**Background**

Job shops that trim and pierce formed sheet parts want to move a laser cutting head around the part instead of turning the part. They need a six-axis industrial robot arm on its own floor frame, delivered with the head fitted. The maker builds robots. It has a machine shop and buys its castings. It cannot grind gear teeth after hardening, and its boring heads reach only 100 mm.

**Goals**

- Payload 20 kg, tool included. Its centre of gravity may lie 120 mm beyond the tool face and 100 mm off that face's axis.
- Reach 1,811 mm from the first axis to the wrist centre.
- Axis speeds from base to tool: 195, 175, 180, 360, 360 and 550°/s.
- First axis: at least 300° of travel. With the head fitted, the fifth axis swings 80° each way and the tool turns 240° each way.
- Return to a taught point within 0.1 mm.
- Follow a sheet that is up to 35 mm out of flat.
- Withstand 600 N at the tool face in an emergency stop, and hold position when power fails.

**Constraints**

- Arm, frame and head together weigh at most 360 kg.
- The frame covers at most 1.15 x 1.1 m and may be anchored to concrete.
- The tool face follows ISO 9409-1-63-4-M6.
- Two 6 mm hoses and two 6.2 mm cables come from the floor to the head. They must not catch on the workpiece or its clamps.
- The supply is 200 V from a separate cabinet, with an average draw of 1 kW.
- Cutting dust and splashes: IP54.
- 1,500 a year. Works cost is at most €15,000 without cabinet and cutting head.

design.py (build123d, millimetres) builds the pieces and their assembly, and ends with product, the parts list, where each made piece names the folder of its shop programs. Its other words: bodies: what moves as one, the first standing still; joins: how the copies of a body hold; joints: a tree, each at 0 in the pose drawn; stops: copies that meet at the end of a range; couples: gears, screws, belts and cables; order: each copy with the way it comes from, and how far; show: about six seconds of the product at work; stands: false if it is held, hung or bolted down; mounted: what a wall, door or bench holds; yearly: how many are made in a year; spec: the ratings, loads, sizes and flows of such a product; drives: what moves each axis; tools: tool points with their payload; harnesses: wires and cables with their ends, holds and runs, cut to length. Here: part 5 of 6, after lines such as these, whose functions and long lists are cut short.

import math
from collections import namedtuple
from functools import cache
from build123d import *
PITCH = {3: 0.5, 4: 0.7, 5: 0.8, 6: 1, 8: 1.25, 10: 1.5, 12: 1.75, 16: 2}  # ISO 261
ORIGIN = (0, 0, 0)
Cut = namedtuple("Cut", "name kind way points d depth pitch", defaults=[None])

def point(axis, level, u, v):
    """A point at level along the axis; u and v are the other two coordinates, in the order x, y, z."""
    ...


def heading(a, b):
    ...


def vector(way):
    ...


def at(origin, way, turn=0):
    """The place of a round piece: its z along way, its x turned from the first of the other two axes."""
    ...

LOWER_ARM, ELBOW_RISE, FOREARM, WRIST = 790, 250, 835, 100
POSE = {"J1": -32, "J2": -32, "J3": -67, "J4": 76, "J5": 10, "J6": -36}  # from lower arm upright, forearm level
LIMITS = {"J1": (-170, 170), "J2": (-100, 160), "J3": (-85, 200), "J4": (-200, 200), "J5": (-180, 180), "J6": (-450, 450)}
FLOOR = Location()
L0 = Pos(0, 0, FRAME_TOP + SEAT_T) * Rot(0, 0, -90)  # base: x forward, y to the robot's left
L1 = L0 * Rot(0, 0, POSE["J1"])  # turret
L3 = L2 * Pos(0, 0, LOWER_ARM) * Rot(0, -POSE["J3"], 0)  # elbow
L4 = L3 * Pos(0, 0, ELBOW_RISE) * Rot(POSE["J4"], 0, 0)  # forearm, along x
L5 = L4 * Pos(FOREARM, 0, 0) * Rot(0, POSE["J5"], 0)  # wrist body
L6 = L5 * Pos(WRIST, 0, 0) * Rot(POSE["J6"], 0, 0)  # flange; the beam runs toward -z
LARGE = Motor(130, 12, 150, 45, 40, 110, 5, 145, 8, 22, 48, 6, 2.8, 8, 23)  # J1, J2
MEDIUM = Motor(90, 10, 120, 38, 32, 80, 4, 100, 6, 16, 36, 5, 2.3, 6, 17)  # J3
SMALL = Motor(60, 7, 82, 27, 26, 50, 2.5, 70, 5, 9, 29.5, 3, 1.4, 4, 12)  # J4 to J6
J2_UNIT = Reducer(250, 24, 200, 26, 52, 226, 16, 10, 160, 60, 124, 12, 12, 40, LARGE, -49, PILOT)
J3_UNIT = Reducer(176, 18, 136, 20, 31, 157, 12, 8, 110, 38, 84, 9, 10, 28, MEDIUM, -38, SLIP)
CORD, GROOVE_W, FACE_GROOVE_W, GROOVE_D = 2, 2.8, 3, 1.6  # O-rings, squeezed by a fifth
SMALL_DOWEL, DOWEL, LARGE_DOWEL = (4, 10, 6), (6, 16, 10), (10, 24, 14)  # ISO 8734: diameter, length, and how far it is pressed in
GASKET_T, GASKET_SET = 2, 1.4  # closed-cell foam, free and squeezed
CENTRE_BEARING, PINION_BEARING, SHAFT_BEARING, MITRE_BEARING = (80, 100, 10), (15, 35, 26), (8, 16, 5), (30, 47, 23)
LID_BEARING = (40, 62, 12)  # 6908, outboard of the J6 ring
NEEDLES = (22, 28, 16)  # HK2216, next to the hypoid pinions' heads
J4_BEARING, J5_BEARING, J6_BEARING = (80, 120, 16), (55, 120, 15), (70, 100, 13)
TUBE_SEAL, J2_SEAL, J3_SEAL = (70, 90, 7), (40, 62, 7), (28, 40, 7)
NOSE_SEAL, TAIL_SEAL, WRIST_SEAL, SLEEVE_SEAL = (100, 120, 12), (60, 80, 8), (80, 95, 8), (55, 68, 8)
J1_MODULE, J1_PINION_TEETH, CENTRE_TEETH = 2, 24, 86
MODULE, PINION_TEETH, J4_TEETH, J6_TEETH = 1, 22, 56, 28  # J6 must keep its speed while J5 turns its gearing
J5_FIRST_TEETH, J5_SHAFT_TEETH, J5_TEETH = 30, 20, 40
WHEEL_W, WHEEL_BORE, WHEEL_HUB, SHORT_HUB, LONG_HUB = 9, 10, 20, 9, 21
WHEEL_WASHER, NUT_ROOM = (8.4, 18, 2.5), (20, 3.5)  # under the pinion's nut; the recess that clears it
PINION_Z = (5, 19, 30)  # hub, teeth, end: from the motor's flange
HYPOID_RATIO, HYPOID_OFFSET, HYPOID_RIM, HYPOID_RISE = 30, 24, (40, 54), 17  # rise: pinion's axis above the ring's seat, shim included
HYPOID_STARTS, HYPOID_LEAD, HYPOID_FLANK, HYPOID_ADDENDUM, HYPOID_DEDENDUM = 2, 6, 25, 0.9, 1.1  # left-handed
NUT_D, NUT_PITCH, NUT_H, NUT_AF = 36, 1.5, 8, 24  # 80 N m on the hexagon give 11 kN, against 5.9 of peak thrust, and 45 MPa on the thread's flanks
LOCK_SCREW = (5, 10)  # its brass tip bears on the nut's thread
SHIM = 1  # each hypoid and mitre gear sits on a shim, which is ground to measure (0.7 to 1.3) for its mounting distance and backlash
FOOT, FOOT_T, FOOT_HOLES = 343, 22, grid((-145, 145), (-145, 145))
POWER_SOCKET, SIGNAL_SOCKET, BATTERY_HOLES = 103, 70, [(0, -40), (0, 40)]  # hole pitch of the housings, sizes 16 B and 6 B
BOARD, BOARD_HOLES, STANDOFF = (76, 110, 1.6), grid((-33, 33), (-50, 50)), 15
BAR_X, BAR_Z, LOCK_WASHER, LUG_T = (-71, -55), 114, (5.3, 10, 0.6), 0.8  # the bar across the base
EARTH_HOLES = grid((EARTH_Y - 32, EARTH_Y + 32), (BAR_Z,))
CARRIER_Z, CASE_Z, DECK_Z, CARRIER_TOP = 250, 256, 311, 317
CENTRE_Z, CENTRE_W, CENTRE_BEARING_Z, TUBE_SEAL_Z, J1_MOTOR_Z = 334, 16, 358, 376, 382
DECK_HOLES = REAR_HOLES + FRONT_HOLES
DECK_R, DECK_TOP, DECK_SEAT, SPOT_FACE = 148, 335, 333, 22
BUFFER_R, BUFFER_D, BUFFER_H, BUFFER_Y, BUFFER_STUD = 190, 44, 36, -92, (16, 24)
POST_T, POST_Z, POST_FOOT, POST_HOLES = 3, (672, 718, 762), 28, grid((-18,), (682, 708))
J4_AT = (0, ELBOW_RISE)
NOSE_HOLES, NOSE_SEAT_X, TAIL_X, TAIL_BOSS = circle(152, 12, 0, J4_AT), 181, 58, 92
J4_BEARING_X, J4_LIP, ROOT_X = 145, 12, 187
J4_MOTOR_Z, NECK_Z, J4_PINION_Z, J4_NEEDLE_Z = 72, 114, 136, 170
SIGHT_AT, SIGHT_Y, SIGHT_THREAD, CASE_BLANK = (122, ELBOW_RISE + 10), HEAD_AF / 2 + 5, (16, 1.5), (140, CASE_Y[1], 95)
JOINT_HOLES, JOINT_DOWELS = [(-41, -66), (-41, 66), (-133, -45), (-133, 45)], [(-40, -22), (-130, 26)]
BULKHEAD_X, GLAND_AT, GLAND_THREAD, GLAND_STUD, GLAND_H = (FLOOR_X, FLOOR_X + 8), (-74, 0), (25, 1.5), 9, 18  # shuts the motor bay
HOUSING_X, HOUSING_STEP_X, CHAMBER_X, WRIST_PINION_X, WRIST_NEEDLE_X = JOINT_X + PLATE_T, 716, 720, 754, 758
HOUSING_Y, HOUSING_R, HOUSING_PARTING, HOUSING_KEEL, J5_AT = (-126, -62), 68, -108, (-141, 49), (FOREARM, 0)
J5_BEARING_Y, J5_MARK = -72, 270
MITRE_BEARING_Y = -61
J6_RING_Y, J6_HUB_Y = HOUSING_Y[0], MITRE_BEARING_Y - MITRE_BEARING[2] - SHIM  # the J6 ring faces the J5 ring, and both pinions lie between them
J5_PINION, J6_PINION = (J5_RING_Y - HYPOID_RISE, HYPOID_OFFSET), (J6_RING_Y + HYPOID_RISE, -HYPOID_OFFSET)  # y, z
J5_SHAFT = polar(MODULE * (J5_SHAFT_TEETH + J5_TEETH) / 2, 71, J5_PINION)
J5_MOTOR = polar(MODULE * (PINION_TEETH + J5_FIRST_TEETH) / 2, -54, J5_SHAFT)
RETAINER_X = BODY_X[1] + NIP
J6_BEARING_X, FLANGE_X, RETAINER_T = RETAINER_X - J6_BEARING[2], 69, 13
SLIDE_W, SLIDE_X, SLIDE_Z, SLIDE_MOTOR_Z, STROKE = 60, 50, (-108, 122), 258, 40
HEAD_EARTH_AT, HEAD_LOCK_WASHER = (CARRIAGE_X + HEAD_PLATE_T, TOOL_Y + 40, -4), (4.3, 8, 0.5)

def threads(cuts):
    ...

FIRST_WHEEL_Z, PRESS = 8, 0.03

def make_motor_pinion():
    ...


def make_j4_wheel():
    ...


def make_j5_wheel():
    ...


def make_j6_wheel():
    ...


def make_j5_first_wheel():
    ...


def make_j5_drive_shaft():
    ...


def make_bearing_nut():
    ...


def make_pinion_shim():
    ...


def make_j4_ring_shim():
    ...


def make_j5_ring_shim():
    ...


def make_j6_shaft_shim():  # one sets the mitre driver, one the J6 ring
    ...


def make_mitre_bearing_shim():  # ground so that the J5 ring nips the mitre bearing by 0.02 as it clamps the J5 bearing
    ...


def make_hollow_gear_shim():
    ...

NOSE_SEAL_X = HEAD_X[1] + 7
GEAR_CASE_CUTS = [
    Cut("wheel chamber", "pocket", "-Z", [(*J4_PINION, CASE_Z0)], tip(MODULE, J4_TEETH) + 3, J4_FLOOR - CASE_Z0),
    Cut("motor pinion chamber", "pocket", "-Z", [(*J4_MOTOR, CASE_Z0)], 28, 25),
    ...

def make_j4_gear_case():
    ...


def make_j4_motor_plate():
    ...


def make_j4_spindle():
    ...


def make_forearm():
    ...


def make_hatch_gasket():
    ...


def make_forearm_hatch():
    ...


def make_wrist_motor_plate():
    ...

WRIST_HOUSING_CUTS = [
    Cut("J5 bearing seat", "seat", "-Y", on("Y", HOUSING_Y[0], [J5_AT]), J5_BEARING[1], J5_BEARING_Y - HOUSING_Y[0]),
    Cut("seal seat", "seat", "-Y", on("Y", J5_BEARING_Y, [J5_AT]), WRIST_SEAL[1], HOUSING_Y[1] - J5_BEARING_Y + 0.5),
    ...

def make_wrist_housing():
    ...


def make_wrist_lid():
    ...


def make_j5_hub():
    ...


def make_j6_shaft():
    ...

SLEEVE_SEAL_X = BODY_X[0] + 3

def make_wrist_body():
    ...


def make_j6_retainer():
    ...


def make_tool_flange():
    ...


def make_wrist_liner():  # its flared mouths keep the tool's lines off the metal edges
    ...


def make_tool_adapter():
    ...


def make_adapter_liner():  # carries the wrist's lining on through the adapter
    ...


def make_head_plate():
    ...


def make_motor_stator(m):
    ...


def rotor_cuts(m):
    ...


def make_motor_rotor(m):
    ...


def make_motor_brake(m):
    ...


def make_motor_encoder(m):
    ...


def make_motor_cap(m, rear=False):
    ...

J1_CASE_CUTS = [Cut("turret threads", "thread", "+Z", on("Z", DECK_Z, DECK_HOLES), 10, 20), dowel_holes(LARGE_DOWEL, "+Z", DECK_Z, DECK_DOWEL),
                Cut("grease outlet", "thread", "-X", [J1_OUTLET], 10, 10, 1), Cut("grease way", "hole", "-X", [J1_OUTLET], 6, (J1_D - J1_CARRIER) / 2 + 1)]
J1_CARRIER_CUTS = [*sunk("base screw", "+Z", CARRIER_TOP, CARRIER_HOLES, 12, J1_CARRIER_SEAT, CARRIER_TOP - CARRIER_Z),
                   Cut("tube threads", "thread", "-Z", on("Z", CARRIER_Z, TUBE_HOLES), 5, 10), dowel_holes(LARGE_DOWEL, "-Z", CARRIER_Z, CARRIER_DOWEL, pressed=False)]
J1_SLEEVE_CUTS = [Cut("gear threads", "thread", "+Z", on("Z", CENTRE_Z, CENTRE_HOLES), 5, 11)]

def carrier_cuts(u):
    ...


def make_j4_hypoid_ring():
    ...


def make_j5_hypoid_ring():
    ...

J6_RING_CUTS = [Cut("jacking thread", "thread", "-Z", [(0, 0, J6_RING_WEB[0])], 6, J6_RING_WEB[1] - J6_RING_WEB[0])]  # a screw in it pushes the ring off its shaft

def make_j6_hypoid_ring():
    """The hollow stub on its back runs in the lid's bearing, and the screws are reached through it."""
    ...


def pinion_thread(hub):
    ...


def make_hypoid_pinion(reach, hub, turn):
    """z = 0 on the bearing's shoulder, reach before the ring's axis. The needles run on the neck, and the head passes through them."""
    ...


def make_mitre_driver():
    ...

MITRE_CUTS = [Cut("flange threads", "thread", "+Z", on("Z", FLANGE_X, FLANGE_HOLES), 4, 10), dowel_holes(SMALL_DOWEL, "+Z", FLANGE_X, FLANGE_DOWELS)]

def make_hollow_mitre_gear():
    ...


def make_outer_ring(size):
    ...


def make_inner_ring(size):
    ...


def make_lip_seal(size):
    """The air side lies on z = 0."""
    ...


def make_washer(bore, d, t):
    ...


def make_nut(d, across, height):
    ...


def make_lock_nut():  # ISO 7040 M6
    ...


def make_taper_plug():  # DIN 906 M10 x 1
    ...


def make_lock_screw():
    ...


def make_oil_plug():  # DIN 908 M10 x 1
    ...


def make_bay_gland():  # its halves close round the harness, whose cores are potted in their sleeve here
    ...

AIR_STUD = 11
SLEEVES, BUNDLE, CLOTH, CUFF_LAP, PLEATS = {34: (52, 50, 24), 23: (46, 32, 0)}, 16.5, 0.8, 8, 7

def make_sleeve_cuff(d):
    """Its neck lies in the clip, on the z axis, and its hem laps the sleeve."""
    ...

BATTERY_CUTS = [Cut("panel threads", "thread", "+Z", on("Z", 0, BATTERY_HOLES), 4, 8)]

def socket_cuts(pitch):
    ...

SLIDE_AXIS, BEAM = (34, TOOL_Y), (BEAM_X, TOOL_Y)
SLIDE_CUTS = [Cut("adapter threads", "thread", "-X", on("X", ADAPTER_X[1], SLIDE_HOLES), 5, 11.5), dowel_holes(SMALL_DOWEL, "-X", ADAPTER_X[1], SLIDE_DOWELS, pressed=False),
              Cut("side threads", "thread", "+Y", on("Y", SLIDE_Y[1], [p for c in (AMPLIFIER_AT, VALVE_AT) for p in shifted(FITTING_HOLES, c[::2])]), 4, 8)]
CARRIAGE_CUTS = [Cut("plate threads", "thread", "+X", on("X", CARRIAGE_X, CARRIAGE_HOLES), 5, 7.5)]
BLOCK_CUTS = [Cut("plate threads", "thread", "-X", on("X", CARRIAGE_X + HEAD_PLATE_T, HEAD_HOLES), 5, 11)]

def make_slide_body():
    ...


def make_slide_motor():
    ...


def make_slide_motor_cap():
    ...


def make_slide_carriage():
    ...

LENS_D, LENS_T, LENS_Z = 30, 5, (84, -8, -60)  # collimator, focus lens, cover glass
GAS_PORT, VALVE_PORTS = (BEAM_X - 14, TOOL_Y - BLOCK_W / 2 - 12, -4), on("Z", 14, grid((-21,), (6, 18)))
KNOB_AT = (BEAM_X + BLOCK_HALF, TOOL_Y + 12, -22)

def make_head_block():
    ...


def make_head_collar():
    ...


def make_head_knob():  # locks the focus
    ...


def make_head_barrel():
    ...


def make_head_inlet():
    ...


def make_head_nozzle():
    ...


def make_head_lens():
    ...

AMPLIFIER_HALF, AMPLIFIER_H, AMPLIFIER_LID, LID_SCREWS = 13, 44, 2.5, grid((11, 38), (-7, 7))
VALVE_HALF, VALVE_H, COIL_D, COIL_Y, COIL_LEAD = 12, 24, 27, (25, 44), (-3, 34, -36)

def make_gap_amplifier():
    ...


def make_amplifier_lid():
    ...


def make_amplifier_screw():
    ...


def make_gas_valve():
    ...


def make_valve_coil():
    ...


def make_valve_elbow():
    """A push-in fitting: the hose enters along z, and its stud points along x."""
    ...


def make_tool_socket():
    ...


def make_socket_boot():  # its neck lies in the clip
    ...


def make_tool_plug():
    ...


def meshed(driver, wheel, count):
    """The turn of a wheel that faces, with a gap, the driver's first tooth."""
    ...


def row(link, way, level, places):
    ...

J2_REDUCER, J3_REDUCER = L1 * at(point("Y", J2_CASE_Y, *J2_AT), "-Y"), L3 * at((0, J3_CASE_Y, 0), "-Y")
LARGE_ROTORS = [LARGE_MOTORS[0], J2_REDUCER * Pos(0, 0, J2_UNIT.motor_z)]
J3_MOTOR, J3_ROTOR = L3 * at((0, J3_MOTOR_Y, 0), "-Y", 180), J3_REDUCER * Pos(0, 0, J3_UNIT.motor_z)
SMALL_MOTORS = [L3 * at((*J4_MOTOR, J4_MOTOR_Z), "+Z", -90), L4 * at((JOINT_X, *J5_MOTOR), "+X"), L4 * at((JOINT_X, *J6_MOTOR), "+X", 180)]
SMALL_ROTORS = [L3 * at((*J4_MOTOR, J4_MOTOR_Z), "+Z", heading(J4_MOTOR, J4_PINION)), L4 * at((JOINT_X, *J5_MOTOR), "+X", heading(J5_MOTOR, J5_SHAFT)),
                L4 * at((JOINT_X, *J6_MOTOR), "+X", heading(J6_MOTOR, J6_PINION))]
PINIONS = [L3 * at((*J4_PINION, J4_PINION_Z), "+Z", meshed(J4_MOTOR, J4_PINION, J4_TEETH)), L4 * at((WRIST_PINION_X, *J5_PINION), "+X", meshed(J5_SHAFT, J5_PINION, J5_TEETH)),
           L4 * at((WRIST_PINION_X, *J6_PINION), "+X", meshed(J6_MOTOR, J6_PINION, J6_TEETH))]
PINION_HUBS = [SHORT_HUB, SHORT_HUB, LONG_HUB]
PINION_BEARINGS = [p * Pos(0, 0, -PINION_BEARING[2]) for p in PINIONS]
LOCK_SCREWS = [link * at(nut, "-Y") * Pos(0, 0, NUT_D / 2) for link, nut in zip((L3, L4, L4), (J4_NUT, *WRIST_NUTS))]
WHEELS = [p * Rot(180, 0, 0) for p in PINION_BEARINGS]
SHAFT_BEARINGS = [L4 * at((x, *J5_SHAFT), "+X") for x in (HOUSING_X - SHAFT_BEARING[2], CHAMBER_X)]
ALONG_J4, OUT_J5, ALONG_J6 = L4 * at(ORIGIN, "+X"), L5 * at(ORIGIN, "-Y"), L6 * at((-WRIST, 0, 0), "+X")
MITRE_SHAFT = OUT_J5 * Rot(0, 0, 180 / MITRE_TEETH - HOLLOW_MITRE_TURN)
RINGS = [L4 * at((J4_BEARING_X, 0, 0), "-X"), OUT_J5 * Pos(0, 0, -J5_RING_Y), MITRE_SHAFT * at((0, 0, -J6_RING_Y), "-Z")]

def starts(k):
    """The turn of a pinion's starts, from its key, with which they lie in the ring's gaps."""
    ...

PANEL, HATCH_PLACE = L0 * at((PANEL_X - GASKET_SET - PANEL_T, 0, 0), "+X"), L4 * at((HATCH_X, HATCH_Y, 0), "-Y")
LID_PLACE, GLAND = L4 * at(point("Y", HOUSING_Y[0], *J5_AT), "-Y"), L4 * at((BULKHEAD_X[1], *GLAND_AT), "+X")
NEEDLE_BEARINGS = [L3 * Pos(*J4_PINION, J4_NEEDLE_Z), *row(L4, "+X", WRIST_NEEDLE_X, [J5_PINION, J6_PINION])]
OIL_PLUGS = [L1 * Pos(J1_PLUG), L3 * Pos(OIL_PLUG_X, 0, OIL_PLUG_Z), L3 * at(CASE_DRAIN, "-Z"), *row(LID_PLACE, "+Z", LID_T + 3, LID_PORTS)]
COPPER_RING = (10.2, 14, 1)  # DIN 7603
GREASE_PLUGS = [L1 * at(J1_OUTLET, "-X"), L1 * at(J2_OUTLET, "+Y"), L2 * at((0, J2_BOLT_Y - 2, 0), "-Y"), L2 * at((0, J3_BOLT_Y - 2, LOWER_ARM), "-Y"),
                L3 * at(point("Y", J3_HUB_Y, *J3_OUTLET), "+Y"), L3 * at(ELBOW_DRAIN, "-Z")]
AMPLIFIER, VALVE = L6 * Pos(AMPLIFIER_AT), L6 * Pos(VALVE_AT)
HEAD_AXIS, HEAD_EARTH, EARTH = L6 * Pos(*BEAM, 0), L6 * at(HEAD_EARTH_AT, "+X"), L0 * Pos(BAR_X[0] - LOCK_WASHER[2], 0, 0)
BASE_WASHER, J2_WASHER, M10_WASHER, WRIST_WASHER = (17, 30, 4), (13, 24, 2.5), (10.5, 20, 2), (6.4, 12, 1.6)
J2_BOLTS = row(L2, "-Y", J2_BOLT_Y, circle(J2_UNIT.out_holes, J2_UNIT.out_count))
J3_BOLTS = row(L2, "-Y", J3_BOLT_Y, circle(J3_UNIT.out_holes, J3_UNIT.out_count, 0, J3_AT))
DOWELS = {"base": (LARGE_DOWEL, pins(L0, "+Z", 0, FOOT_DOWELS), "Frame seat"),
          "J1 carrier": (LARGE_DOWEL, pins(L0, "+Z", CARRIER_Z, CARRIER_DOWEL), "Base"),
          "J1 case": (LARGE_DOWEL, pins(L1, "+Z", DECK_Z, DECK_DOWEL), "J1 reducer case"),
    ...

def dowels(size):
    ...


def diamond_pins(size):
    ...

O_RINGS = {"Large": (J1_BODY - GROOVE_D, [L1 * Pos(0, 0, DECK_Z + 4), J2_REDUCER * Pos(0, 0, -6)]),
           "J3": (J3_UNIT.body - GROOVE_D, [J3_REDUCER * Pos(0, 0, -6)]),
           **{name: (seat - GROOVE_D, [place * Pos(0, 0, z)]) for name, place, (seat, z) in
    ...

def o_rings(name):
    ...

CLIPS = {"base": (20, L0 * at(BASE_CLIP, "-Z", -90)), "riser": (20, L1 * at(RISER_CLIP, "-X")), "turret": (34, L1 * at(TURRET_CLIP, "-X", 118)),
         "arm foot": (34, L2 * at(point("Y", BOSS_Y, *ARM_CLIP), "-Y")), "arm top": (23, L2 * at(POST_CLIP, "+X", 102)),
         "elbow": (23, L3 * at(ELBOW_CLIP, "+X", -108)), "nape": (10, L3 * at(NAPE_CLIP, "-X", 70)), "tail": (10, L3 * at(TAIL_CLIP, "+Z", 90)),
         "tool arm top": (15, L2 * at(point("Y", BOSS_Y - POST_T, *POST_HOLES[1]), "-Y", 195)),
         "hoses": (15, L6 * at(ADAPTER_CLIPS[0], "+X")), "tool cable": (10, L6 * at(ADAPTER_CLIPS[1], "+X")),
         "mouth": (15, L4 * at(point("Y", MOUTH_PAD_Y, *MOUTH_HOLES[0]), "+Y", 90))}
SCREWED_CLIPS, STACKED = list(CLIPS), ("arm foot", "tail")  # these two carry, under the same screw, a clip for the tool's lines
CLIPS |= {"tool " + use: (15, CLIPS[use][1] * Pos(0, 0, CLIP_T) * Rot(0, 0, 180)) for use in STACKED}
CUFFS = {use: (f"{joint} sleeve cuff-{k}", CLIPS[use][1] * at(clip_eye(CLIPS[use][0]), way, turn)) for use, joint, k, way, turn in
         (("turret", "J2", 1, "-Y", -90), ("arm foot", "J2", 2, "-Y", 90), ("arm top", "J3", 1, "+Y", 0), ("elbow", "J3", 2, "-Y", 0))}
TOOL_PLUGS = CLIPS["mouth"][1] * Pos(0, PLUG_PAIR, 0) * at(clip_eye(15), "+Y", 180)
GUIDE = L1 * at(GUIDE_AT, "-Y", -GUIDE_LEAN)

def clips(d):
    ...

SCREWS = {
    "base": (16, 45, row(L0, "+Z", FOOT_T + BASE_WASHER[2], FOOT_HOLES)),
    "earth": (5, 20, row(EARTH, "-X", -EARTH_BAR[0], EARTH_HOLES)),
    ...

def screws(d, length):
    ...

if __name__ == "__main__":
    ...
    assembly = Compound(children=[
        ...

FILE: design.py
        L3 * at((NOSE_SEAL_X + NOSE_SEAL[2], *J4_AT), "-X") * make_lip_seal(NOSE_SEAL),  # Nose seal-1

        L3 * at((TAIL_X, *J4_AT), "+X") * make_lip_seal(TAIL_SEAL),  # Tail seal-1
        L3 * make_j4_gear_case(),  # J4 gear case-1
        L3 * make_j4_motor_plate(),  # J4 motor plate-1
        *[p * make_motor_stator(SMALL) for p in SMALL_MOTORS],  # Small motor stator
        *[p * make_motor_rotor(SMALL) for p in SMALL_ROTORS],  # Small motor rotor
        *[p * make_motor_brake(SMALL) for p in SMALL_MOTORS],  # Small motor brake
        *[p * make_motor_encoder(SMALL) for p in SMALL_MOTORS],  # Small motor encoder
        SMALL_MOTORS[0] * make_motor_cap(SMALL),  # Small motor cap-1
        *[p * make_motor_cap(SMALL, rear=True) for p in SMALL_MOTORS[1:]],  # Wrist motor cap
        *[p * make_motor_pinion() for p in SMALL_ROTORS],  # Motor pinion
        *[p * Pos(0, 0, PINION_Z[2]) * make_washer(4.3, 12, 1) for p in SMALL_ROTORS],  # Pinion washer
        PINIONS[0] * make_hypoid_pinion(ELBOW_RISE - J4_PINION_Z, SHORT_HUB, starts(0)),  # J4 hypoid pinion-1
        PINIONS[1] * make_hypoid_pinion(FOREARM - WRIST_PINION_X, SHORT_HUB, starts(1)),  # J5 hypoid pinion-1
        PINIONS[2] * make_hypoid_pinion(FOREARM - WRIST_PINION_X, LONG_HUB, starts(2)),  # J6 hypoid pinion-1
        *[p * make_pinion_shim() for p in PINIONS],  # Pinion shim
        RINGS[0] * make_j4_ring_shim(),  # J4 ring shim-1
        RINGS[1] * make_j5_ring_shim(),  # J5 ring shim-1
        *[OUT_J5 * Pos(0, 0, -y - SHIM) * make_j6_shaft_shim() for y in (MITRE_BEARING_Y, J6_HUB_Y)],  # J6 shaft shim
        OUT_J5 * Pos(0, 0, -J6_HUB_Y - SHIM) * make_mitre_bearing_shim(),  # Mitre bearing shim-1
        ALONG_J6 * Pos(0, 0, J6_BEARING_X - SHIM) * make_hollow_gear_shim(),  # Hollow gear shim-1
        *[p * make_inner_ring(PINION_BEARING) for p in PINION_BEARINGS],  # Pinion bearing inner ring
        *[p * make_outer_ring(PINION_BEARING) for p in PINION_BEARINGS],  # Pinion bearing outer ring
        *[p * Pos(0, 0, -NUT_H) * make_bearing_nut() for p in PINION_BEARINGS],  # Bearing nut
        *[p * make_lock_screw() for p in LOCK_SCREWS],  # Lock screw
        *[p * make_outer_ring(NEEDLES) for p in NEEDLE_BEARINGS],  # Needle bearing cup
        *[p * make_inner_ring(NEEDLES) for p in NEEDLE_BEARINGS],  # Needle bearing needles
        WHEELS[0] * make_j4_wheel(),  # J4 wheel-1
        WHEELS[1] * make_j5_wheel(),  # J5 wheel-1
        WHEELS[2] * make_j6_wheel(),  # J6 wheel-1
        *[p * Pos(0, 0, hub + WHEEL_W) * make_washer(*WHEEL_WASHER) for p, hub in zip(WHEELS, PINION_HUBS)],  # Wheel washer
        *[p * Pos(0, 0, hub + WHEEL_W + WHEEL_WASHER[2]) * make_nut(8, 13, 6.8) for p, hub in zip(WHEELS, PINION_HUBS)],  # Pinion nut
        ALONG_J4 * Pos(0, 0, J4_BEARING_X) * make_j4_spindle(),  # J4 spindle-1
        ALONG_J4 * Pos(0, 0, J4_BEARING_X) * make_inner_ring(J4_BEARING),  # J4 bearing inner ring-1
        ALONG_J4 * Pos(0, 0, J4_BEARING_X) * make_outer_ring(J4_BEARING),  # J4 bearing outer ring-1
        RINGS[0] * make_j4_hypoid_ring(),  # J4 hypoid ring-1
        L4 * make_forearm(),  # Forearm-1
        GLAND * make_bay_gland(),  # Bay gland-1
        HATCH_PLACE * make_hatch_gasket(),  # Hatch gasket-1
        HATCH_PLACE * Pos(0, 0, GASKET_SET) * make_forearm_hatch(),  # Forearm hatch-1
        L4 * make_wrist_motor_plate(),  # Wrist motor plate-1
        L4 * make_wrist_housing(),  # Wrist housing-1
        L4 * at((HOUSING_X, *J5_SHAFT), "+X", heading(J5_SHAFT, J5_PINION)) * make_j5_drive_shaft(),  # J5 drive shaft-1
        L4 * at((HOUSING_X + FIRST_WHEEL_Z, *J5_SHAFT), "+X", meshed(J5_MOTOR, J5_SHAFT, J5_FIRST_TEETH)) * make_j5_first_wheel(),  # J5 first wheel-1
        *[p * make_inner_ring(SHAFT_BEARING) for p in SHAFT_BEARINGS],  # Shaft bearing inner ring
        *[p * make_outer_ring(SHAFT_BEARING) for p in SHAFT_BEARINGS],  # Shaft bearing outer ring
        L4 * at(point("Y", J5_BEARING_Y, *J5_AT), "-Y") * make_outer_ring(J5_BEARING),  # J5 bearing outer ring-1
        OUT_J5 * Pos(0, 0, -J5_BEARING_Y) * make_inner_ring(J5_BEARING),  # J5 bearing inner ring-1
        OUT_J5 * Pos(0, 0, -HOUSING_Y[1]) * make_lip_seal(WRIST_SEAL),  # Wrist seal-1
        RINGS[1] * make_j5_hypoid_ring(),  # J5 hypoid ring-1
        OUT_J5 * make_j5_hub(),  # J5 hub-1
        LID_PLACE * make_wrist_lid(),  # Wrist lid-1
        LID_PLACE * make_inner_ring(LID_BEARING),  # Lid bearing inner ring-1
        LID_PLACE * make_outer_ring(LID_BEARING),  # Lid bearing outer ring-1
        MITRE_SHAFT * make_j6_shaft(),  # J6 shaft-1
        RINGS[2] * make_j6_hypoid_ring(),  # J6 hypoid ring-1
        MITRE_SHAFT * make_mitre_driver(),  # Mitre driver-1
        OUT_J5 * Pos(0, 0, -MITRE_BEARING_Y) * make_inner_ring(MITRE_BEARING),  # Mitre bearing inner ring-1
        OUT_J5 * Pos(0, 0, -MITRE_BEARING_Y) * make_outer_ring(MITRE_BEARING),  # Mitre bearing outer ring-1
        L5 * make_wrist_body(),  # Wrist body-1
        ALONG_J6 * Pos(0, 0, SLEEVE_SEAL_X) * make_lip_seal(SLEEVE_SEAL),  # Sleeve seal-1
        ALONG_J6 * make_hollow_mitre_gear(),  # Hollow mitre gear-1
        ALONG_J6 * Pos(0, 0, J6_BEARING_X) * make_inner_ring(J6_BEARING),  # J6 bearing inner ring-1
        ALONG_J6 * Pos(0, 0, J6_BEARING_X) * make_outer_ring(J6_BEARING),  # J6 bearing outer ring-1
        L5 * at((RETAINER_X, 0, 0), "+X") * make_j6_retainer(),  # J6 retainer-1
        L5 * at((RETAINER_X + RETAINER_T, 0, 0), "-X") * make_lip_seal(WRIST_SEAL),  # Wrist seal-2
        L6 * at(ORIGIN, "+X") * make_tool_flange(),  # Tool flange-1
        ALONG_J6 * make_wrist_liner(),  # Wrist liner-1
        L6 * make_tool_adapter(),  # Tool adapter-1
        L6 * at(ORIGIN, "+X") * make_adapter_liner(),  # Adapter liner-1
        L6 * make_slide_body(),  # Slide body-1
        L6 * make_slide_motor(),  # Slide motor-1
        L6 * make_slide_motor_cap(),  # Slide motor cap-1
        L6 * make_slide_carriage(),  # Slide carriage-1
        AMPLIFIER * make_gap_amplifier(),  # Gap amplifier-1
        AMPLIFIER * make_amplifier_lid(),  # Amplifier lid-1
        *[p * make_amplifier_screw() for p in row(AMPLIFIER, "+X", AMPLIFIER_HALF + AMPLIFIER_LID, LID_SCREWS)],  # Amplifier screw
        VALVE * make_gas_valve(),  # Gas valve-1
        VALVE * make_valve_coil(),  # Valve coil-1
        VALVE * at((0, COIL_Y[1], 0), "+Y") * make_nut(8, 13, 4),  # Valve nut-1
        *[VALVE * Pos(port) * make_valve_elbow() for port in VALVE_PORTS],  # Valve elbow
        TOOL_PLUGS * make_tool_socket(),  # Tool socket-1
        TOOL_PLUGS * make_socket_boot(),  # Socket boot-1
        TOOL_PLUGS * make_tool_plug(),  # Tool plug-1
        L6 * make_head_plate(),  # Head plate-1
        L6 * make_head_block(),  # Head block-1
        L6 * at(KNOB_AT, "+X") * make_head_knob(),  # Head knob-1
        HEAD_AXIS * make_head_collar(),  # Head collar-1
        HEAD_AXIS * make_head_barrel(),  # Head barrel-1
        HEAD_AXIS * make_head_inlet(),  # Head inlet-1
        HEAD_AXIS * make_head_nozzle(),  # Head nozzle-1
        *[HEAD_AXIS * Pos(0, 0, z) * make_head_lens() for z in LENS_Z],  # Head lens
        *[CUFFS[use][1] * make_sleeve_cuff(34) for use in ("turret", "arm foot")],  # J2 sleeve cuff
        *[CUFFS[use][1] * make_sleeve_cuff(23) for use in ("arm top", "elbow")],  # J3 sleeve cuff
        *clips(34),  # Harness clip 34
        *clips(23),  # Harness clip 23
        *clips(20),  # Harness clip 20
        *clips(15),  # Harness clip 15
        *clips(10),  # Harness clip 10
        *[CLIPS[use][1] * at((0, 0, -POST_T), "-Z") * make_lock_nut() for use in ("tail", "arm top", "base")],  # Clip nut
        GUIDE * at((0, 0, -POST_T), "-Z") * make_lock_nut(),  # Clip nut-4
        *[p * make_washer(*BASE_WASHER) for p in row(L0, "+Z", FOOT_T, FOOT_HOLES)],  # Base washer
        *[p * make_washer(*M10_WASHER) for p in row(L1, "+Z", DECK_SEAT, DECK_HOLES)],  # J1 washer
        *[p * make_washer(*J2_WASHER) for p in J2_BOLTS],  # J2 washer
        *[p * make_washer(*M10_WASHER) for p in J3_BOLTS],  # J3 washer
        *[p * make_washer(*WRIST_WASHER) for p in row(L4, "+X", HOUSING_STEP_X, JOINT_HOLES)],  # Wrist washer
        *[p * make_washer(*LOCK_WASHER) for p in row(L0, "-X", BAR_X[0], EARTH_HOLES)],  # Earth lock washer
        HEAD_EARTH * make_washer(*HEAD_LOCK_WASHER),  # Head lock washer-1
        *dowels(SMALL_DOWEL),  # Dowel 4x10
        *dowels(DOWEL),  # Dowel 6x16
        *dowels(LARGE_DOWEL),  # Dowel 10x24
        *diamond_pins(SMALL_DOWEL),  # Diamond pin 4x10
        *diamond_pins(DOWEL),  # Diamond pin 6x16
        *diamond_pins(LARGE_DOWEL),  # Diamond pin
        *[p * make_washer(*COPPER_RING) for p in OIL_PLUGS],  # Copper ring
        *[p * Pos(0, 0, COPPER_RING[2]) * make_oil_plug() for p in OIL_PLUGS],  # Oil plug
        *[p * make_taper_plug() for p in GREASE_PLUGS],  # Grease plug
        *o_rings("Large"),  # Large O-ring
        *o_rings("J3"),  # J3 O-ring
        *o_rings("Tube"),  # Tube O-ring
        *o_rings("Lid"),  # Lid O-ring
        *o_rings("Hub"),  # Hub O-ring
        *o_rings("J1 motor"),  # J1 motor O-ring
        *o_rings("Small motor"),  # Small motor O-ring
        *o_rings("J2 input"),  # J2 input O-ring
        *o_rings("J3 input"),  # J3 input O-ring
        *o_rings("Inner carrier"),  # Inner carrier O-ring
        *o_rings("Outer carrier"),  # Outer carrier O-ring
        *o_rings("Port"),  # Port O-ring
        *o_rings("Root"),  # Root O-ring
        *o_rings("Nose"),  # Nose O-ring
        *o_rings("Cartridge"),  # Cartridge O-ring
        *screws(3, 8),  # Screw M3x8
        *screws(4, 8),  # Screw M4x8
        *screws(4, 10),  # Screw M4x10
        *screws(4, 12),  # Screw M4x12
        *screws(4, 16),  # Screw M4x16
        *screws(4, 30),  # Screw M4x30
        *screws(5, 12),  # Screw M5x12
        *screws(5, 14),  # Screw M5x14
        *screws(5, 18),  # Screw M5x18
        *screws(5, 20),  # Screw M5x20
        *screws(5, 25),  # Screw M5x25
        *screws(5, 30),  # Screw M5x30
        *screws(5, 60),  # Screw M5x60
        *screws(6, 8),  # Screw M6x8
        *screws(6, 10),  # Screw M6x10
        *screws(6, 12),  # Screw M6x12
        *screws(6, 14),  # Screw M6x14
        *screws(6, 16),  # Screw M6x16
        *screws(6, 20),  # Screw M6x20
        *screws(6, 50),  # Screw M6x50
        *screws(6, 55),  # Screw M6x55
        *screws(8, 20),  # Screw M8x20
        *screws(8, 25),  # Screw M8x25
        *screws(10, 30),  # Screw M10x30
        *screws(10, 35),  # Screw M10x35
        *screws(10, 40),  # Screw M10x40
        *screws(12, 40),  # Screw M12x40
        *screws(12, 75),  # Screw M12x75
        *screws(16, 45),  # Screw M16x45
        *screws(16, 60),  # Screw M16x60
    ])


# ---------------------------------------------------------------- the product
def copies(name, count):
    return [f"{name}-{k + 1}" for k in range(count)]


def numbered(kinds, uses):
    """The copies that serve these uses; kinds gives each use's piece and places."""
    names, counts = {}, {}
    for use, (piece, places) in kinds.items():
        first = counts.get(piece, 0)
        counts[piece] = first + len(places)
        names[use] = copies(piece, counts[piece])[first:]
    return [name for use in uses for name in names[use]]


def holding(*uses):
    return numbered({use: (f"Screw M{d}x{length}", places) for use, (d, length, places) in SCREWS.items()}, uses)


DIAMOND_PINS = {SMALL_DOWEL: "Diamond pin 4x10", DOWEL: "Diamond pin 6x16", LARGE_DOWEL: "Diamond pin"}


def locating(*uses):
    return (numbered({use: ("Dowel {}x{}".format(*size), places[:-1]) for use, (size, places, *_) in DOWELS.items()}, uses)
            + numbered({use: (DIAMOND_PINS[size], places[-1:]) for use, (size, places, *_) in DOWELS.items()}, uses))


def spot(link, p=ORIGIN):
    return [round(v, 4) for v in (link * Pos(p)).position]


def toward(link, way):
    return [round(v, 7) for v in (link * Pos(vector(way))).position - link.position]


YELLOW, BLACK, STEEL, DARK = "#ecd32a paint", "black paint", "ground steel", "blackened steel"
A356, PLATE_ALLOY, GEAR_STEEL, SHAFT_STEEL = "aluminium A356", "aluminium 6061-T6", "case-hardening steel 16MnCr5", "steel C45"
MILD, STRONG, THIN, FOAM = "mild steel S235", "structural steel S355", "steel DC01", "foam"  # the brackets' S355 is the cold-forming grade MC


def made(material, finish, *names, **more):
    return {name: {"folder": name.lower().replace(" ", "_"), "material": material, "finish": finish, **more} for name in names}


def unit(what, *parts):
    """The pieces of one bought unit: name, material, finish, grams and, if it has any, threads."""
    return {name: {"bought": what, "material": material, "finish": finish, "grams": grams, **({"threads": more[0]} if more else {})}
            for name, material, finish, grams, *more in parts}


def motor_unit(name, m, what, grams, *more):
    return unit(f"AC servo motor {what}, 200 V, with shaft seal, spring brake 90 V, thermal protector and absolute encoder",
                (f"{name} motor stator", "steel", BLACK, 0.56 * grams), (f"{name} motor rotor", "steel", STEEL, 0.25 * grams, threads(rotor_cuts(m))),
                (f"{name} motor brake", "steel", DARK, 0.15 * grams), (f"{name} motor encoder", "aluminium", "green plastic", 0.02 * grams),
                *[(cap, "PBT-GF30", "#c0281e plastic", 0.02 * grams) for cap in (f"{name} motor cap", *more)])


def reducer_unit(joint, what, grams, case=(), carrier=(), gear=()):
    return unit(what, *[(f"{joint} reducer {part}", "steel", finish, share * grams, threads(cuts)) for part, finish, share, cuts in
                        (("case", BLACK, 0.49, case), ("carrier", STEEL, 0.485, carrier), ("input", STEEL, 0.025, gear))])


def bearing_unit(name, what, size, grams):
    return unit("{} {} x {} x {}".format(what, *size), *[(f"{name} bearing {ring} ring", "bearing steel", STEEL, share * grams) for ring, share in (("inner", 0.43), ("outer", 0.57))])


def hypoid_unit(joint, what, grams, hub, cuts=()):
    start, end = pinion_thread(hub)
    return unit(f"hypoid reducer set 60 : 2, case-hardened, lapped pair, {what}", (f"{joint} hypoid ring", "steel", STEEL, grams[0], threads(cuts)),
                (f"{joint} hypoid pinion", "steel", STEEL, grams[1], [{"male": True, "d": 8, "pitch": PITCH[8], "from": [0, 0, start], "to": [0, 0, end]}]))


def seal_unit(name, size, grams):
    return unit("rotary shaft seal {} x {} x {}, type AS with dust lip, nbr".format(*size), (name, "rubber", "black rubber", grams))


def nut_threads(cuts):
    return threads([c for c in cuts if c.d == NUT_D])


PIECES = {
    **made(MILD, BLACK, "Frame rail", "Frame side", "Frame bearer", "Frame rung", "Frame pad", "Frame seat"),
    **made("cast iron", "#4a4c4a paint", "Base"),
    **made(THIN, "#4a4c4a paint", "Connector panel"),
    **made("FR4", "green plastic", "Junction board"),
    **made("ductile iron", YELLOW, "Turret"),
    # all but the covers are ordered from the foundry in the T6 temper
    **made(A356, YELLOW, "Lower arm", "Shoulder cover", "Elbow cover", "Elbow housing", "Elbow nose", "Forearm", "Wrist body"),
    **made(A356, YELLOW, "J4 gear case", threads=nut_threads(GEAR_CASE_CUTS)),
    **made(A356, YELLOW, "Wrist housing", threads=nut_threads(WRIST_HOUSING_CUTS)),
    **made(PLATE_ALLOY, YELLOW, "J4 motor plate", "Wrist motor plate", "Wrist lid"),
    **made(PLATE_ALLOY, "black anodised aluminium", "J6 retainer", "Tool adapter", "Head plate"),
    **made(THIN, YELLOW, "Cable cover", "Forearm hatch"),
    **made(STRONG, YELLOW, "Sleeve bracket", "Tail bracket"),
    **made(STRONG, "#4a4c4a paint", "Base bracket", "Guide bracket", "J1 stop block"),
    **made(STRONG, DARK, "J3 stop pin"),
    **made(FOAM, "black rubber", "Panel gasket", "Hatch gasket"),
    **made("acetal (POM)", "black plastic", "Wrist liner", "Adapter liner"),
    **made(SHAFT_STEEL, STEEL, "Pinion shim", "J4 ring shim", "J5 ring shim", "J6 shaft shim", "Mitre bearing shim", "Hollow gear shim"),
    **made(GEAR_STEEL, STEEL, "Centre gear", "J1 pinion", "Motor pinion", "J4 wheel", "J5 wheel", "J6 wheel", "J5 first wheel", "J5 drive shaft"),
    **made(SHAFT_STEEL, DARK, "Cable tube", "J4 spindle", "J6 shaft", "J5 hub", "Tool flange"),
    **made(SHAFT_STEEL, DARK, "Bearing nut", threads=[{"male": True, "d": NUT_D, "pitch": NUT_PITCH, "from": [0, 0, 0], "to": [0, 0, NUT_H]}]),
    **motor_unit("Large", LARGE, "130 mm, 2.5 kW, 9 N m, 5000 rpm", 11500),
    **motor_unit("Medium", MEDIUM, "90 mm, 1 kW, 4 N m, 5000 rpm", 5000),
    **motor_unit("Small", SMALL, "60 mm, 0.5 kW, 1.2 N m, 6000 rpm", 1700, "Wrist motor cap"),
    **reducer_unit("J1", "hollow cycloidal reducer size 100, 36 : 1, with main bearings and seal, its input on one ball bearing", 18000, J1_CASE_CUTS, J1_CARRIER_CUTS, J1_SLEEVE_CUTS),
    **reducer_unit("J2", "cycloidal reducer size 125, 161 : 1, with main bearings and seal", 18000, carrier=carrier_cuts(J2_UNIT)),
    **reducer_unit("J3", "cycloidal reducer size 42, 141 : 1, with main bearings and seal", 6500, carrier=carrier_cuts(J3_UNIT)),
    **hypoid_unit("J4", "ring 108 with bore 60", (310, 270), SHORT_HUB),
    **hypoid_unit("J5", "ring 108 with spigot 55", (380, 170), SHORT_HUB),
    **hypoid_unit("J6", "ring 108 with hub 30 and stub 40", (655, 175), LONG_HUB, J6_RING_CUTS),
    **unit("mitre gear, module 2, 44 teeth, case-hardened, lapped with its mate, bore 20", ("Mitre driver", "steel", STEEL, 250)),
    **unit("mitre gear, module 2, 44 teeth, case-hardened, lapped with its mate, hollow hub 50", ("Hollow mitre gear", "steel", STEEL, 700, threads(MITRE_CUTS))),
    **bearing_unit("Centre", "ball bearing 6816 C3,", CENTRE_BEARING, 150),
    **bearing_unit("Pinion", "tapered roller bearing 30202, preloaded pair with spacers,", PINION_BEARING, 115),
    **unit("needle roller bearing HK{0}{2}, {0} x {1} x {2}".format(*NEEDLES), *[(f"Needle bearing {part}", "bearing steel", STEEL, 10) for part in ("cup", "needles")]),
    **bearing_unit("Shaft", "ball bearing 688,", SHAFT_BEARING, 4),
    **bearing_unit("Mitre", "angular contact bearing 7906, preloaded pair with spacers,", MITRE_BEARING, 125),
    **bearing_unit("Lid", "ball bearing 6908 C3,", LID_BEARING, 110),
    **bearing_unit("J4", "crossed roller bearing", J4_BEARING, 700),
    **bearing_unit("J5", "crossed roller bearing with through holes", J5_BEARING, 950),
    **bearing_unit("J6", "crossed roller bearing", J6_BEARING, 350),
    **seal_unit("Tube seal", TUBE_SEAL, 39), **seal_unit("J2 motor seal", J2_SEAL, 27), **seal_unit("J3 motor seal", J3_SEAL, 10),
    **seal_unit("Nose seal", NOSE_SEAL, 90), **seal_unit("Tail seal", TAIL_SEAL, 39), **seal_unit("Wrist seal", WRIST_SEAL, 36), **seal_unit("Sleeve seal", SLEEVE_SEAL, 22),
    **{f"{name} O-ring": {"bought": f"O-ring {int(middle - CORD)} x {CORD}, nbr", "material": "rubber NBR", "finish": "black rubber", "grams": round(middle / 80, 1)}
       for name, (middle, _) in O_RINGS.items()},
    **unit("heavy-duty bulkhead socket with gasket, size 16 B, 40 crimp contacts and leading PE, 500 V 16 A", ("Power socket", "aluminium", "grey paint", 140, threads(socket_cuts(POWER_SOCKET)))),
    **unit("heavy-duty bulkhead socket with gasket, size 6 B, 24 crimp contacts, 250 V 10 A", ("Signal socket", "aluminium", "grey paint", 100, threads(socket_cuts(SIGNAL_SOCKET)))),
    **unit("earth terminal bar, 7 screw terminals to 4 mm2", ("Earth bar", "brass", "brass", 60)),
    **unit("wrap-round cable boot with lapped slit, EPDM, 82 to 20", ("Harness boot", "rubber EPDM", "black rubber", 25)),
    **unit("open-ended stepless ear clamp, 84 to 87, band 7 x 0.6", ("Boot clamp", "stainless steel", "brushed steel", 9)),
    **unit("sealed battery box with four 1.5 V cells, 6 V", ("Battery box", "ABS", "black plastic", 140, threads(BATTERY_CUTS))),
    **unit("hexagon standoff M3 x 15", ("Standoff", "brass", "brass", 2.4, threads([Cut("", "thread", "-Z", [ORIGIN], 3, STANDOFF)]))),
    **{name: {"bought": what, "material": material, "finish": finish, "grams": grams,
              "threads": [{"male": True, "d": d, "pitch": pitch, "from": [0, 0, 0], "to": [0, 0, -length]}]} for name, what, material, finish, grams, d, pitch, length in (
        ("Eyebolt", "eye bolt DIN 580 M8", "steel", "zinc steel", 60, 8, PITCH[8], 13),
        ("Oil plug", "screw plug DIN908 M10x1, steel, hexagon socket 5", "steel", DARK, 8, 10, 1, 8),
        ("Grease plug", "taper screw plug DIN906 M10x1, steel, hexagon socket 5", "steel", DARK, 4, 10, 1, 8),
        ("J2 buffer", "stop buffer 44 x 36, urethane on a steel core, stud M16", "steel", "black rubber", 280, BUFFER_STUD[0], PITCH[16], BUFFER_STUD[1]),
        ("Lock screw", "hexagon socket set screw M5x10 with brass tip", "steel", DARK, 1, LOCK_SCREW[0], PITCH[5], -LOCK_SCREW[1]),
        ("Bay gland", "split cable gland M25x1.5, IP67, with gasket and a slit insert for 10", "PA6", "black plastic", 18, *GLAND_THREAD, GLAND_STUD),
        ("Sight glass", "oil level sight glass M16x1.5, with gasket", "PC", "white plastic", 4, *SIGHT_THREAD, 8),
        ("Air fitting", "bulkhead air coupling M8", "brass", "brass", 20, 8, PITCH[8], AIR_STUD))},
    **{f"Harness clip {d}": {"bought": f"cushioned harness clamp for bundles of {d}, steel band 15 wide, one M6 hole", "material": "steel", "finish": "zinc steel", "grams": d}
       for d, _ in CLIPS.values()},
    **{f"{joint} sleeve cuff": {"bought": f"wrap-round end cuff for cloth sleeve {SLEEVES[d][0]}, sponge-lined, hook and loop", "material": "fabric", "finish": "grey fabric", "grams": d / 2}
       for joint, d in (("J2", 34), ("J3", 23))},
    **unit("dress-pack clamp with two bell mouths, hinged halves, for bundles of 15, one M6 hole", ("Guide clamp", "PA6", "black plastic", 10), ("Bell mouth", "PA6", "black plastic", 7)),

    **unit("shaft end washer 8.4 x 30 x 3", ("J1 pinion washer", "steel", DARK, 15)),
    **unit("large washer DIN 9021 M4", ("Pinion washer", "steel", DARK, 0.8)),
    **unit("hardened washer DIN 6916 for M16, 17 x 30 x 4", ("Base washer", "steel", "zinc steel", 15)),
    **{f"Dowel {d}x{length}": {"bought": f"dowel pin ISO 8734 A, {d} m6 x {length}", "material": "hardened steel, 60 HRC", "finish": STEEL, "grams": round(d * d * length / 162, 1)}
       for d, length, _ in (SMALL_DOWEL, DOWEL, LARGE_DOWEL)},
    **{name: {"bought": f"diamond dowel pin, hardened and ground, {d} m6 x {length}", "material": "hardened steel, 60 HRC", "finish": STEEL, "grams": round(d * d * length / 185, 1)}
       for (d, length, _), name in DIAMOND_PINS.items()},
    **unit("dowel pin ISO 8735 B, case-hardened and ground, 25 m6 x 55", ("J1 stop dog", "hardened steel, 60 HRC", DARK, 200)),
    **unit("hardened washer 8.4 x 18 x 2.5, 45 HRC", ("Wheel washer", "hardened steel", DARK, 4)),
    **unit("flat sealing ring DIN 7603 10 x 14 x 1, copper, for M10", ("Copper ring", "copper", "copper", 0.6)),
    **unit("ball screw linear actuator, stroke 40, lead 5, servo motor 200 W with brake", ("Slide body", "aluminium", BLACK, 1200, threads(SLIDE_CUTS)),
           ("Slide motor", "steel", BLACK, 1400), ("Slide motor cap", "ABS", "#5fae7c plastic", 20), ("Slide carriage", "aluminium", BLACK, 350, threads(CARRIAGE_CUTS))),
    **unit("fibre laser cutting head with capacitive nozzle", ("Head block", "aluminium", "#55525c paint", 850, threads(BLOCK_CUTS)), ("Head collar", "aluminium", "aluminium", 100),
           ("Head barrel", "aluminium", "#1238c8 paint", 180), ("Head inlet", "aluminium", "aluminium", 190), ("Head nozzle", "stainless steel", "stainless steel", 250),
           ("Head lens", "glass", "clear", 8), ("Head knob", "stainless steel", "stainless steel", 4)),
    **unit("capacitive gap amplifier 24 V", ("Gap amplifier", "aluminium", BLACK, 70), ("Amplifier lid", "aluminium", "#2c3a33 paint", 9), ("Amplifier screw", "stainless steel", "stainless steel", 0.25)),
    **unit("solenoid valve 24 V 3 W, with push-in elbows for hose 6", ("Gas valve", "aluminium", BLACK, 50), ("Valve coil", "PA6", "black plastic", 42),
           ("Valve nut", "steel", "zinc steel", 3), ("Valve elbow", "PBT", "black plastic", 4)),
    **unit("Mini-Fit 2x6 free-hanging housing with pins and strain relief, 600 V", ("Tool socket", "PA66", "white plastic", 6), ("Socket boot", "PA66", "black plastic", 3)),
    **unit("Mini-Fit 2x6 latching housing with sockets, 600 V", ("Tool plug", "PA66", "white plastic", 4)),
    "Cover screw": {"bought": "ISO10642 M6x16", "finish": DARK},
    "Blanking cap": {"bought": "snap-in blanking cap for a 22 mm hole", "material": "HDPE", "finish": "white plastic", "grams": 8},
    "Thin nut": {"bought": "ISO4035 M8"},
    "Pinion nut": {"bought": "ISO4032 M8"},  # set with thread locker
    "Clip nut": {"bought": "ISO7040 M6"},
    "J1 washer": {"bought": "ISO7089 M10", "finish": DARK},  # these four kinds in 300 HV
    "J2 washer": {"bought": "ISO7089 M12", "finish": DARK},
    "J3 washer": {"bought": "ISO7089 M10", "finish": DARK},
    "Wrist washer": {"bought": "ISO7089 M6", "finish": DARK},
    **unit("serrated lock washer DIN 6798 A 5.3", ("Earth lock washer", "steel", "zinc steel", 0.3)),
    **unit("serrated lock washer DIN 6798 A 4.3", ("Head lock washer", "steel", "zinc steel", 0.15)),
    **{f"Screw M{d}x{length}": {"bought": f"ISO4762 M{d}x{length}", "finish": DARK} for d, length, _ in SCREWS.values()},
}

# the copies of each motor; the rotor comes last
MOTORS = {f"J{joint}": [*(f"{name} motor {part}-{k}" for part in ("stator", "brake", "encoder")), f"{name} motor cap-{k}" if joint < 5 else f"Wrist motor cap-{k - 1}", f"{name} motor rotor-{k}"]
          for joint, (name, k) in enumerate((("Large", 1), ("Large", 2), ("Medium", 1), ("Small", 1), ("Small", 2), ("Small", 3)), 1)}
J1_WASHERS = copies("J1 washer", len(DECK_HOLES))
SLIDE = ["Slide body-1", "Slide motor-1", "Slide motor cap-1", "Slide carriage-1"]
GAP_AMPLIFIER, GAS_VALVE = ["Gap amplifier-1", "Amplifier lid-1", *copies("Amplifier screw", 4)], ["Gas valve-1", "Valve coil-1", "Valve nut-1", *copies("Valve elbow", 2)]
GUIDE_CLAMP, TOOL_SOCKET = ["Guide clamp-1", *copies("Bell mouth", 2)], ["Tool socket-1", "Socket boot-1"]
CUTTING_HEAD = ["Head block-1", "Head collar-1", "Head barrel-1", "Head inlet-1", "Head nozzle-1", "Head knob-1", *copies("Head lens", 3)]


def clip(use):
    d = CLIPS[use][0]
    return f"Harness clip {d}-{[other for other in CLIPS if CLIPS[other][0] == d].index(use) + 1}"


def stack(use):
    return [clip(use), clip("tool " + use)] if use in STACKED else [clip(use)]


def cuff(use):
    return [CUFFS[use][0]] if use in CUFFS else []


def clipped(*uses):
    return [name for use in uses for name in cuff(use) + stack(use) + holding("clip " + use)]


def small_rotor(k):
    return [f"Small motor rotor-{k}", f"Motor pinion-{k}", f"Pinion washer-{k}", *holding(f"J{k + 3} pinion")]


def needle_bearing(k):
    return [f"Needle bearing {part}-{k}" for part in ("cup", "needles")]


def pinion_shaft(k):
    return [f"J{k + 3} hypoid pinion-1", f"J{k + 3} wheel-1", f"Pinion bearing inner ring-{k}", f"Wheel washer-{k}", f"Pinion nut-{k}", needle_bearing(k)[1]]


def pinion_support(k):
    return [f"Pinion bearing outer ring-{k}", f"Bearing nut-{k}", f"Lock screw-{k}", f"Pinion shim-{k}", needle_bearing(k)[0]]


def oil_plugs(*numbers):
    return [f"{name}-{k}" for k in numbers for name in ("Copper ring", "Oil plug")]


BODIES = {
    "base": ["Base-1"],
    "turret": ["Turret-1", "J1 reducer case-1", "J2 reducer case-1", *copies("Large O-ring", 2), "Centre bearing outer ring-1", "Tube seal-1", "J2 motor seal-1",
               *MOTORS["J1"][:-1], *MOTORS["J2"][:-1], "Shoulder cover-1", *copies("Cover screw", 3), "Eyebolt-1", *oil_plugs(1), *copies("Grease plug", 2),
               "J1 motor O-ring-1", "Harness boot-1", "Boot clamp-1", "J1 stop dog-1", *J1_WASHERS, *locating("J1 case", "J2 case"),
               "Guide bracket-1", *GUIDE_CLAMP, "Clip nut-4", *clipped("riser", "turret"), *holding("guide bracket", "guide clamp", "turret blank", "J1 case", "J1 motor", "J2 case", "J2 motor")],
    "lower arm": ["Lower arm-1", "J2 reducer carrier-1", "J3 reducer carrier-1", "J2 buffer-1", "J3 stop pin-1", "Cable cover-1", "Sleeve bracket-1", "Clip nut-2", "Grease plug-3", "Grease plug-4",
                  *copies("Port O-ring", 2), *copies("J2 washer", J2_UNIT.out_count), *copies("J3 washer", J3_UNIT.out_count), *locating("J2 carrier", "J3 carrier"),
                  *clipped("arm foot", "arm top", "tool arm top"), *holding("sleeve bracket", "J2 carrier", "J3 carrier", "cable cover front", "cable cover back")],
    "elbow": ["Elbow housing-1", "J3 reducer case-1", "J3 O-ring-1", "J3 motor seal-1", *MOTORS["J3"][:-1], *MOTORS["J4"][:-1], "Elbow cover-1", "Blanking cap-1", "Air fitting-1", "Thin nut-1",
              "Tail bracket-1", "Clip nut-1", "Elbow nose-1", "Nose seal-1", "Tail seal-1", "J4 gear case-1", "J4 motor plate-1", *pinion_support(1), *locating("J4 plate"),
              "J4 bearing outer ring-1", *oil_plugs(2, 3), "Grease plug-5", "Grease plug-6", *copies("Sight glass", 2), "Nose O-ring-1", "Cartridge O-ring-1", "Small motor O-ring-1",
              *copies("Cover screw", 6)[3:], *locating("J3 case"), *clipped("elbow", "nape", "tail"),
              *holding("J3 case", "J3 motor", "nose", "J4 case", "J4 plate", "J4 motor", "tail bracket", "gear case blank")],
    "forearm": ["Forearm-1", "J4 spindle-1", "J4 bearing inner ring-1", "J4 hypoid ring-1", "Forearm hatch-1", "Wrist motor plate-1", "Wrist housing-1", "Wrist lid-1", *oil_plugs(4, 5),
                *MOTORS["J5"][:-1], *MOTORS["J6"][:-1], *pinion_support(2), *pinion_support(3), *copies("Shaft bearing outer ring", 2), *locating("wrist unit", "wrist plate"),
                "J5 bearing outer ring-1", "Lid bearing outer ring-1", "Bay gland-1", "Wrist seal-1", "J4 ring shim-1", "Hatch gasket-1", "Port O-ring-3", "Root O-ring-1", "Lid O-ring-1", *copies("Small motor O-ring", 3)[1:],
                *TOOL_SOCKET, "Tool plug-1", *clipped("mouth"), *copies("Wrist washer", 4), *holding("forearm blanks", "J4 ring", "J5 motor", "J6 motor", "hatch", "wrist plate", "wrist unit", "J5 bearing", "lid")],
    "wrist": ["Wrist body-1", "J5 hub-1", "J5 bearing inner ring-1", "J5 hypoid ring-1", "Mitre bearing outer ring-1", "Sleeve seal-1", "J6 bearing outer ring-1", "J6 retainer-1",
              "Wrist seal-2", "Hub O-ring-1", "J5 ring shim-1", "Mitre bearing shim-1", *locating("J5 hub", "retainer"), *holding("J5 ring", "J5 hub", "retainer")],
    "flange": ["Tool flange-1", "Hollow mitre gear-1", "J6 bearing inner ring-1", "Tool adapter-1", *SLIDE[:-1], *GAP_AMPLIFIER, *GAS_VALVE, *clipped("hoses", "tool cable"),
               "Hollow gear shim-1", "Wrist liner-1", "Adapter liner-1", *locating("flange", "adapter", "slide"), *holding("flange", "adapter", "slide", "fittings")],
    "head": [SLIDE[-1], "Head plate-1", "Head lock washer-1", *CUTTING_HEAD, *holding("head", "head plate", "head earth")],
    "J1 centre gear": ["J1 reducer input-1", "Centre gear-1", "Centre bearing inner ring-1", *holding("centre gear")],
    "J1 rotor": [MOTORS["J1"][-1], "J1 pinion-1", "J1 pinion washer-1", *holding("J1 pinion")],
    "J2 rotor": [MOTORS["J2"][-1], "J2 reducer input-1", "J2 input O-ring-1", *holding("J2 input")],
    "J3 rotor": [MOTORS["J3"][-1], "J3 reducer input-1", "J3 input O-ring-1", *holding("J3 input")],
    **{f"J{k + 3} rotor": small_rotor(k) for k in (1, 2, 3)},
    **{f"J{k + 3} pinion": pinion_shaft(k) for k in (1, 2, 3)},
    "J5 drive shaft": ["J5 drive shaft-1", "J5 first wheel-1", *copies("Shaft bearing inner ring", 2)],
    "J6 shaft": ["J6 shaft-1", "J6 hypoid ring-1", *copies("J6 shaft shim", 2), "Mitre driver-1", "Mitre bearing inner ring-1", "Lid bearing inner ring-1",
                 *locating("mitre driver", "J6 ring"), *holding("mitre driver", "J6 ring")],
}


def hinge(name, base, place, way="+Z", moves=None):
    travel = {"range": [limit - POSE[name] for limit in LIMITS[name]]} if name in LIMITS else {}
    return {"name": name, "type": "hinge", "on": base, "moves": moves or name, "at": spot(place), "axis": toward(place, way), **travel}


JOINTS = [
    hinge("J1", "base", L0 * Pos(0, 0, (CASE_Z + DECK_Z) / 2), "+Z", "turret"),
    hinge("J2", "turret", J2_REDUCER, "-Z", "lower arm"),
    hinge("J3", "lower arm", J3_REDUCER, "+Z", "elbow"),
    hinge("J4", "elbow", L4 * Pos(J4_BEARING_X, 0, 0), "+X", "forearm"),
    hinge("J5", "forearm", L5 * Pos(0, J5_BEARING_Y, 0), "+Y", "wrist"),
    hinge("J6", "wrist", L5 * Pos(J6_BEARING_X, 0, 0), "+X", "flange"),
    {"name": "height", "type": "slide", "on": "flange", "moves": "head", "at": spot(L6, (*SLIDE_AXIS, 0)), "axis": toward(L6, "-Z"), "range": [-STROKE / 2, STROKE / 2]},
    hinge("J1 centre gear", "turret", L1 * Pos(0, 0, CENTRE_BEARING_Z)),
    hinge("J1 rotor", "turret", LARGE_ROTORS[0]),
    hinge("J2 rotor", "turret", LARGE_ROTORS[1]),
    hinge("J3 rotor", "elbow", J3_ROTOR),
    hinge("J6 shaft", "wrist", OUT_J5 * Pos(0, 0, -MITRE_BEARING_Y)),
    *[hinge(f"J{k} pinion", "elbow" if k == 4 else "forearm", place) for k, place in enumerate(PINIONS, 4)],
    hinge("J5 drive shaft", "forearm", SHAFT_BEARINGS[0]),
    *[hinge(f"J{k} rotor", "elbow" if k == 4 else "forearm", place) for k, place in enumerate(SMALL_ROTORS, 4)],
]


def couple(follows, drive, ratio, *between, **more):
    return {"follows": follows, "drive": drive, "ratio": ratio, "between": list(between), **more}


COUPLES = [
    couple("J1 centre gear", "J1", 36, "J1 reducer input-1", "J1 reducer carrier-1", unit=True),
    couple("J1 rotor", "J1 centre gear", CENTRE_TEETH / J1_PINION_TEETH, "J1 pinion-1", "Centre gear-1"),
    couple("J2 rotor", "J2", -161, "J2 reducer input-1", "J2 reducer carrier-1", unit=True),
    couple("J3 rotor", "J3", -141, "J3 reducer input-1", "J3 reducer carrier-1", unit=True),
    couple("J4 pinion", "J4", HYPOID_RATIO, "J4 hypoid pinion-1", "J4 hypoid ring-1", unit=True),
    couple("J4 rotor", "J4 pinion", -J4_TEETH / PINION_TEETH, "Motor pinion-1", "J4 wheel-1"),
    couple("J5 pinion", "J5", HYPOID_RATIO, "J5 hypoid pinion-1", "J5 hypoid ring-1", unit=True),
    couple("J5 drive shaft", "J5 pinion", -J5_TEETH / J5_SHAFT_TEETH, "J5 drive shaft-1", "J5 wheel-1"),
    couple("J5 rotor", "J5 drive shaft", -J5_FIRST_TEETH / PINION_TEETH, "Motor pinion-2", "J5 first wheel-1"),
    couple("J6 shaft", "J6", -1, "Mitre driver-1", "Hollow mitre gear-1"),
    # the ring also turns with J5, which the controller makes up for; only J6's share is given here
    couple("J6 pinion", "J6 shaft", HYPOID_RATIO, "J6 hypoid pinion-1", "J6 hypoid ring-1", unit=True),
    couple("J6 rotor", "J6 pinion", -J6_TEETH / PINION_TEETH, "Motor pinion-3", "J6 wheel-1"),
]


def put(names, link=FLOOR, way="+Z", travel=60):
    return {"put": [names] if isinstance(names, str) else names, "from": toward(link, way), "travel": travel}


LONG_WAYS = {"J1 case": 380, "J1 motor": 300, "J2 motor": 300, "J3 motor": 260, "J4 motor": 160, "J5 motor": 160, "J6 motor": 160}


def screw_in(*uses):
    return [put(holding(use), SCREWS[use][2][0], "+Z", LONG_WAYS.get(use, SCREWS[use][1] + 15)) for use in uses]


def screw_in_from_beside(use, lift, washers=()):
    places = SCREWS[use][2]
    middle = sum((p.position for p in places), Vector()) / len(places)
    return [{"put": [name], "path": [toward(p, (0, 0, lift)), toward(FLOOR, (p.position - middle).normalized() * 120)]} for names in (washers, holding(use)) for name, p in zip(names, places)]


def built(name, steps_aside, *coming):
    return [{"group": name, "steps": steps_aside}, put("@" + name, *coming)]


def rings(name, k=1):
    return [f"{name} bearing {ring} ring-{k}" for ring in ("inner", "outer")]


def clip_round(use, names, place):
    """The clip is slid over the neck that it holds, and the two are set down together."""
    return built(use + " clip", [put(names), put(clip(use), place, "-Z", 25)], CLIPS[use][1], "+Z", 20)


def clip_on(*uses):
    return [step for use in uses for step in (*(clip_round(use, *CUFFS[use]) if cuff(use) else []),
                                              *[put(name, CLIPS[use][1], "+Z", 20) for name in stack(use)[len(cuff(use)):]], *screw_in("clip " + use))]


def stretched_on(o_ring):
    return {"put": [o_ring], "in_place": "opened"}


def reducer_steps(joint, o_ring):
    return [put([f"{joint} reducer {part}-1" for part in ("case", "carrier", "input")]), stretched_on(o_ring)]


def dowel_in(*uses):
    return [put(locating(use), DOWELS[use][1][0], "+Z", 30) for use in uses]


def oil_plug_steps(*numbers):
    return [put(name, OIL_PLUGS[k - 1], "+Z", 25) for k in numbers for name in oil_plugs(k)]


def grease_plug_steps(*numbers):
    return [put(f"Grease plug-{k}", GREASE_PLUGS[k - 1], "+Z", 80 if k in (3, 4) else 25) for k in numbers]


def small_motor_steps(k):
    joint, place = f"J{k + 3}", SMALL_ROTORS[k - 1]
    return [put(f"Small motor O-ring-{k}", place, "-Z"),
            *built(f"{joint} motor", [put(MOTORS[joint]), put(f"Motor pinion-{k}", place), put(f"Pinion washer-{k}", place), *screw_in(f"{joint} pinion")], place, "-Z"),
            *screw_in(f"{joint} motor")]


def pinion_steps(k):
    """The J5 pinion is screwed into its ring; the other two rings are lowered onto their pinions."""
    joint, place = f"J{k + 3}", PINIONS[k - 1]
    group, coming = built(f"{joint} pinion", [put(f"{joint} hypoid pinion-1"), put(rings("Pinion", k), place, "-Z")], place, "-Z", 150)
    return [put(needle_bearing(k), place, "+Z" if k == 1 else "-Z", 100), put(f"Pinion shim-{k}", place, "-Z", 80),
            group, coming | ({"lead": -HYPOID_LEAD, "at": spot(place)} if joint == "J5" else {}),
            put(f"Bearing nut-{k}", place, "-Z"), put(f"Lock screw-{k}", LOCK_SCREWS[k - 1], "+Z", 40),
            *[put(name, place, "-Z") for name in (f"{joint} wheel-1", f"Wheel washer-{k}", f"Pinion nut-{k}")]]
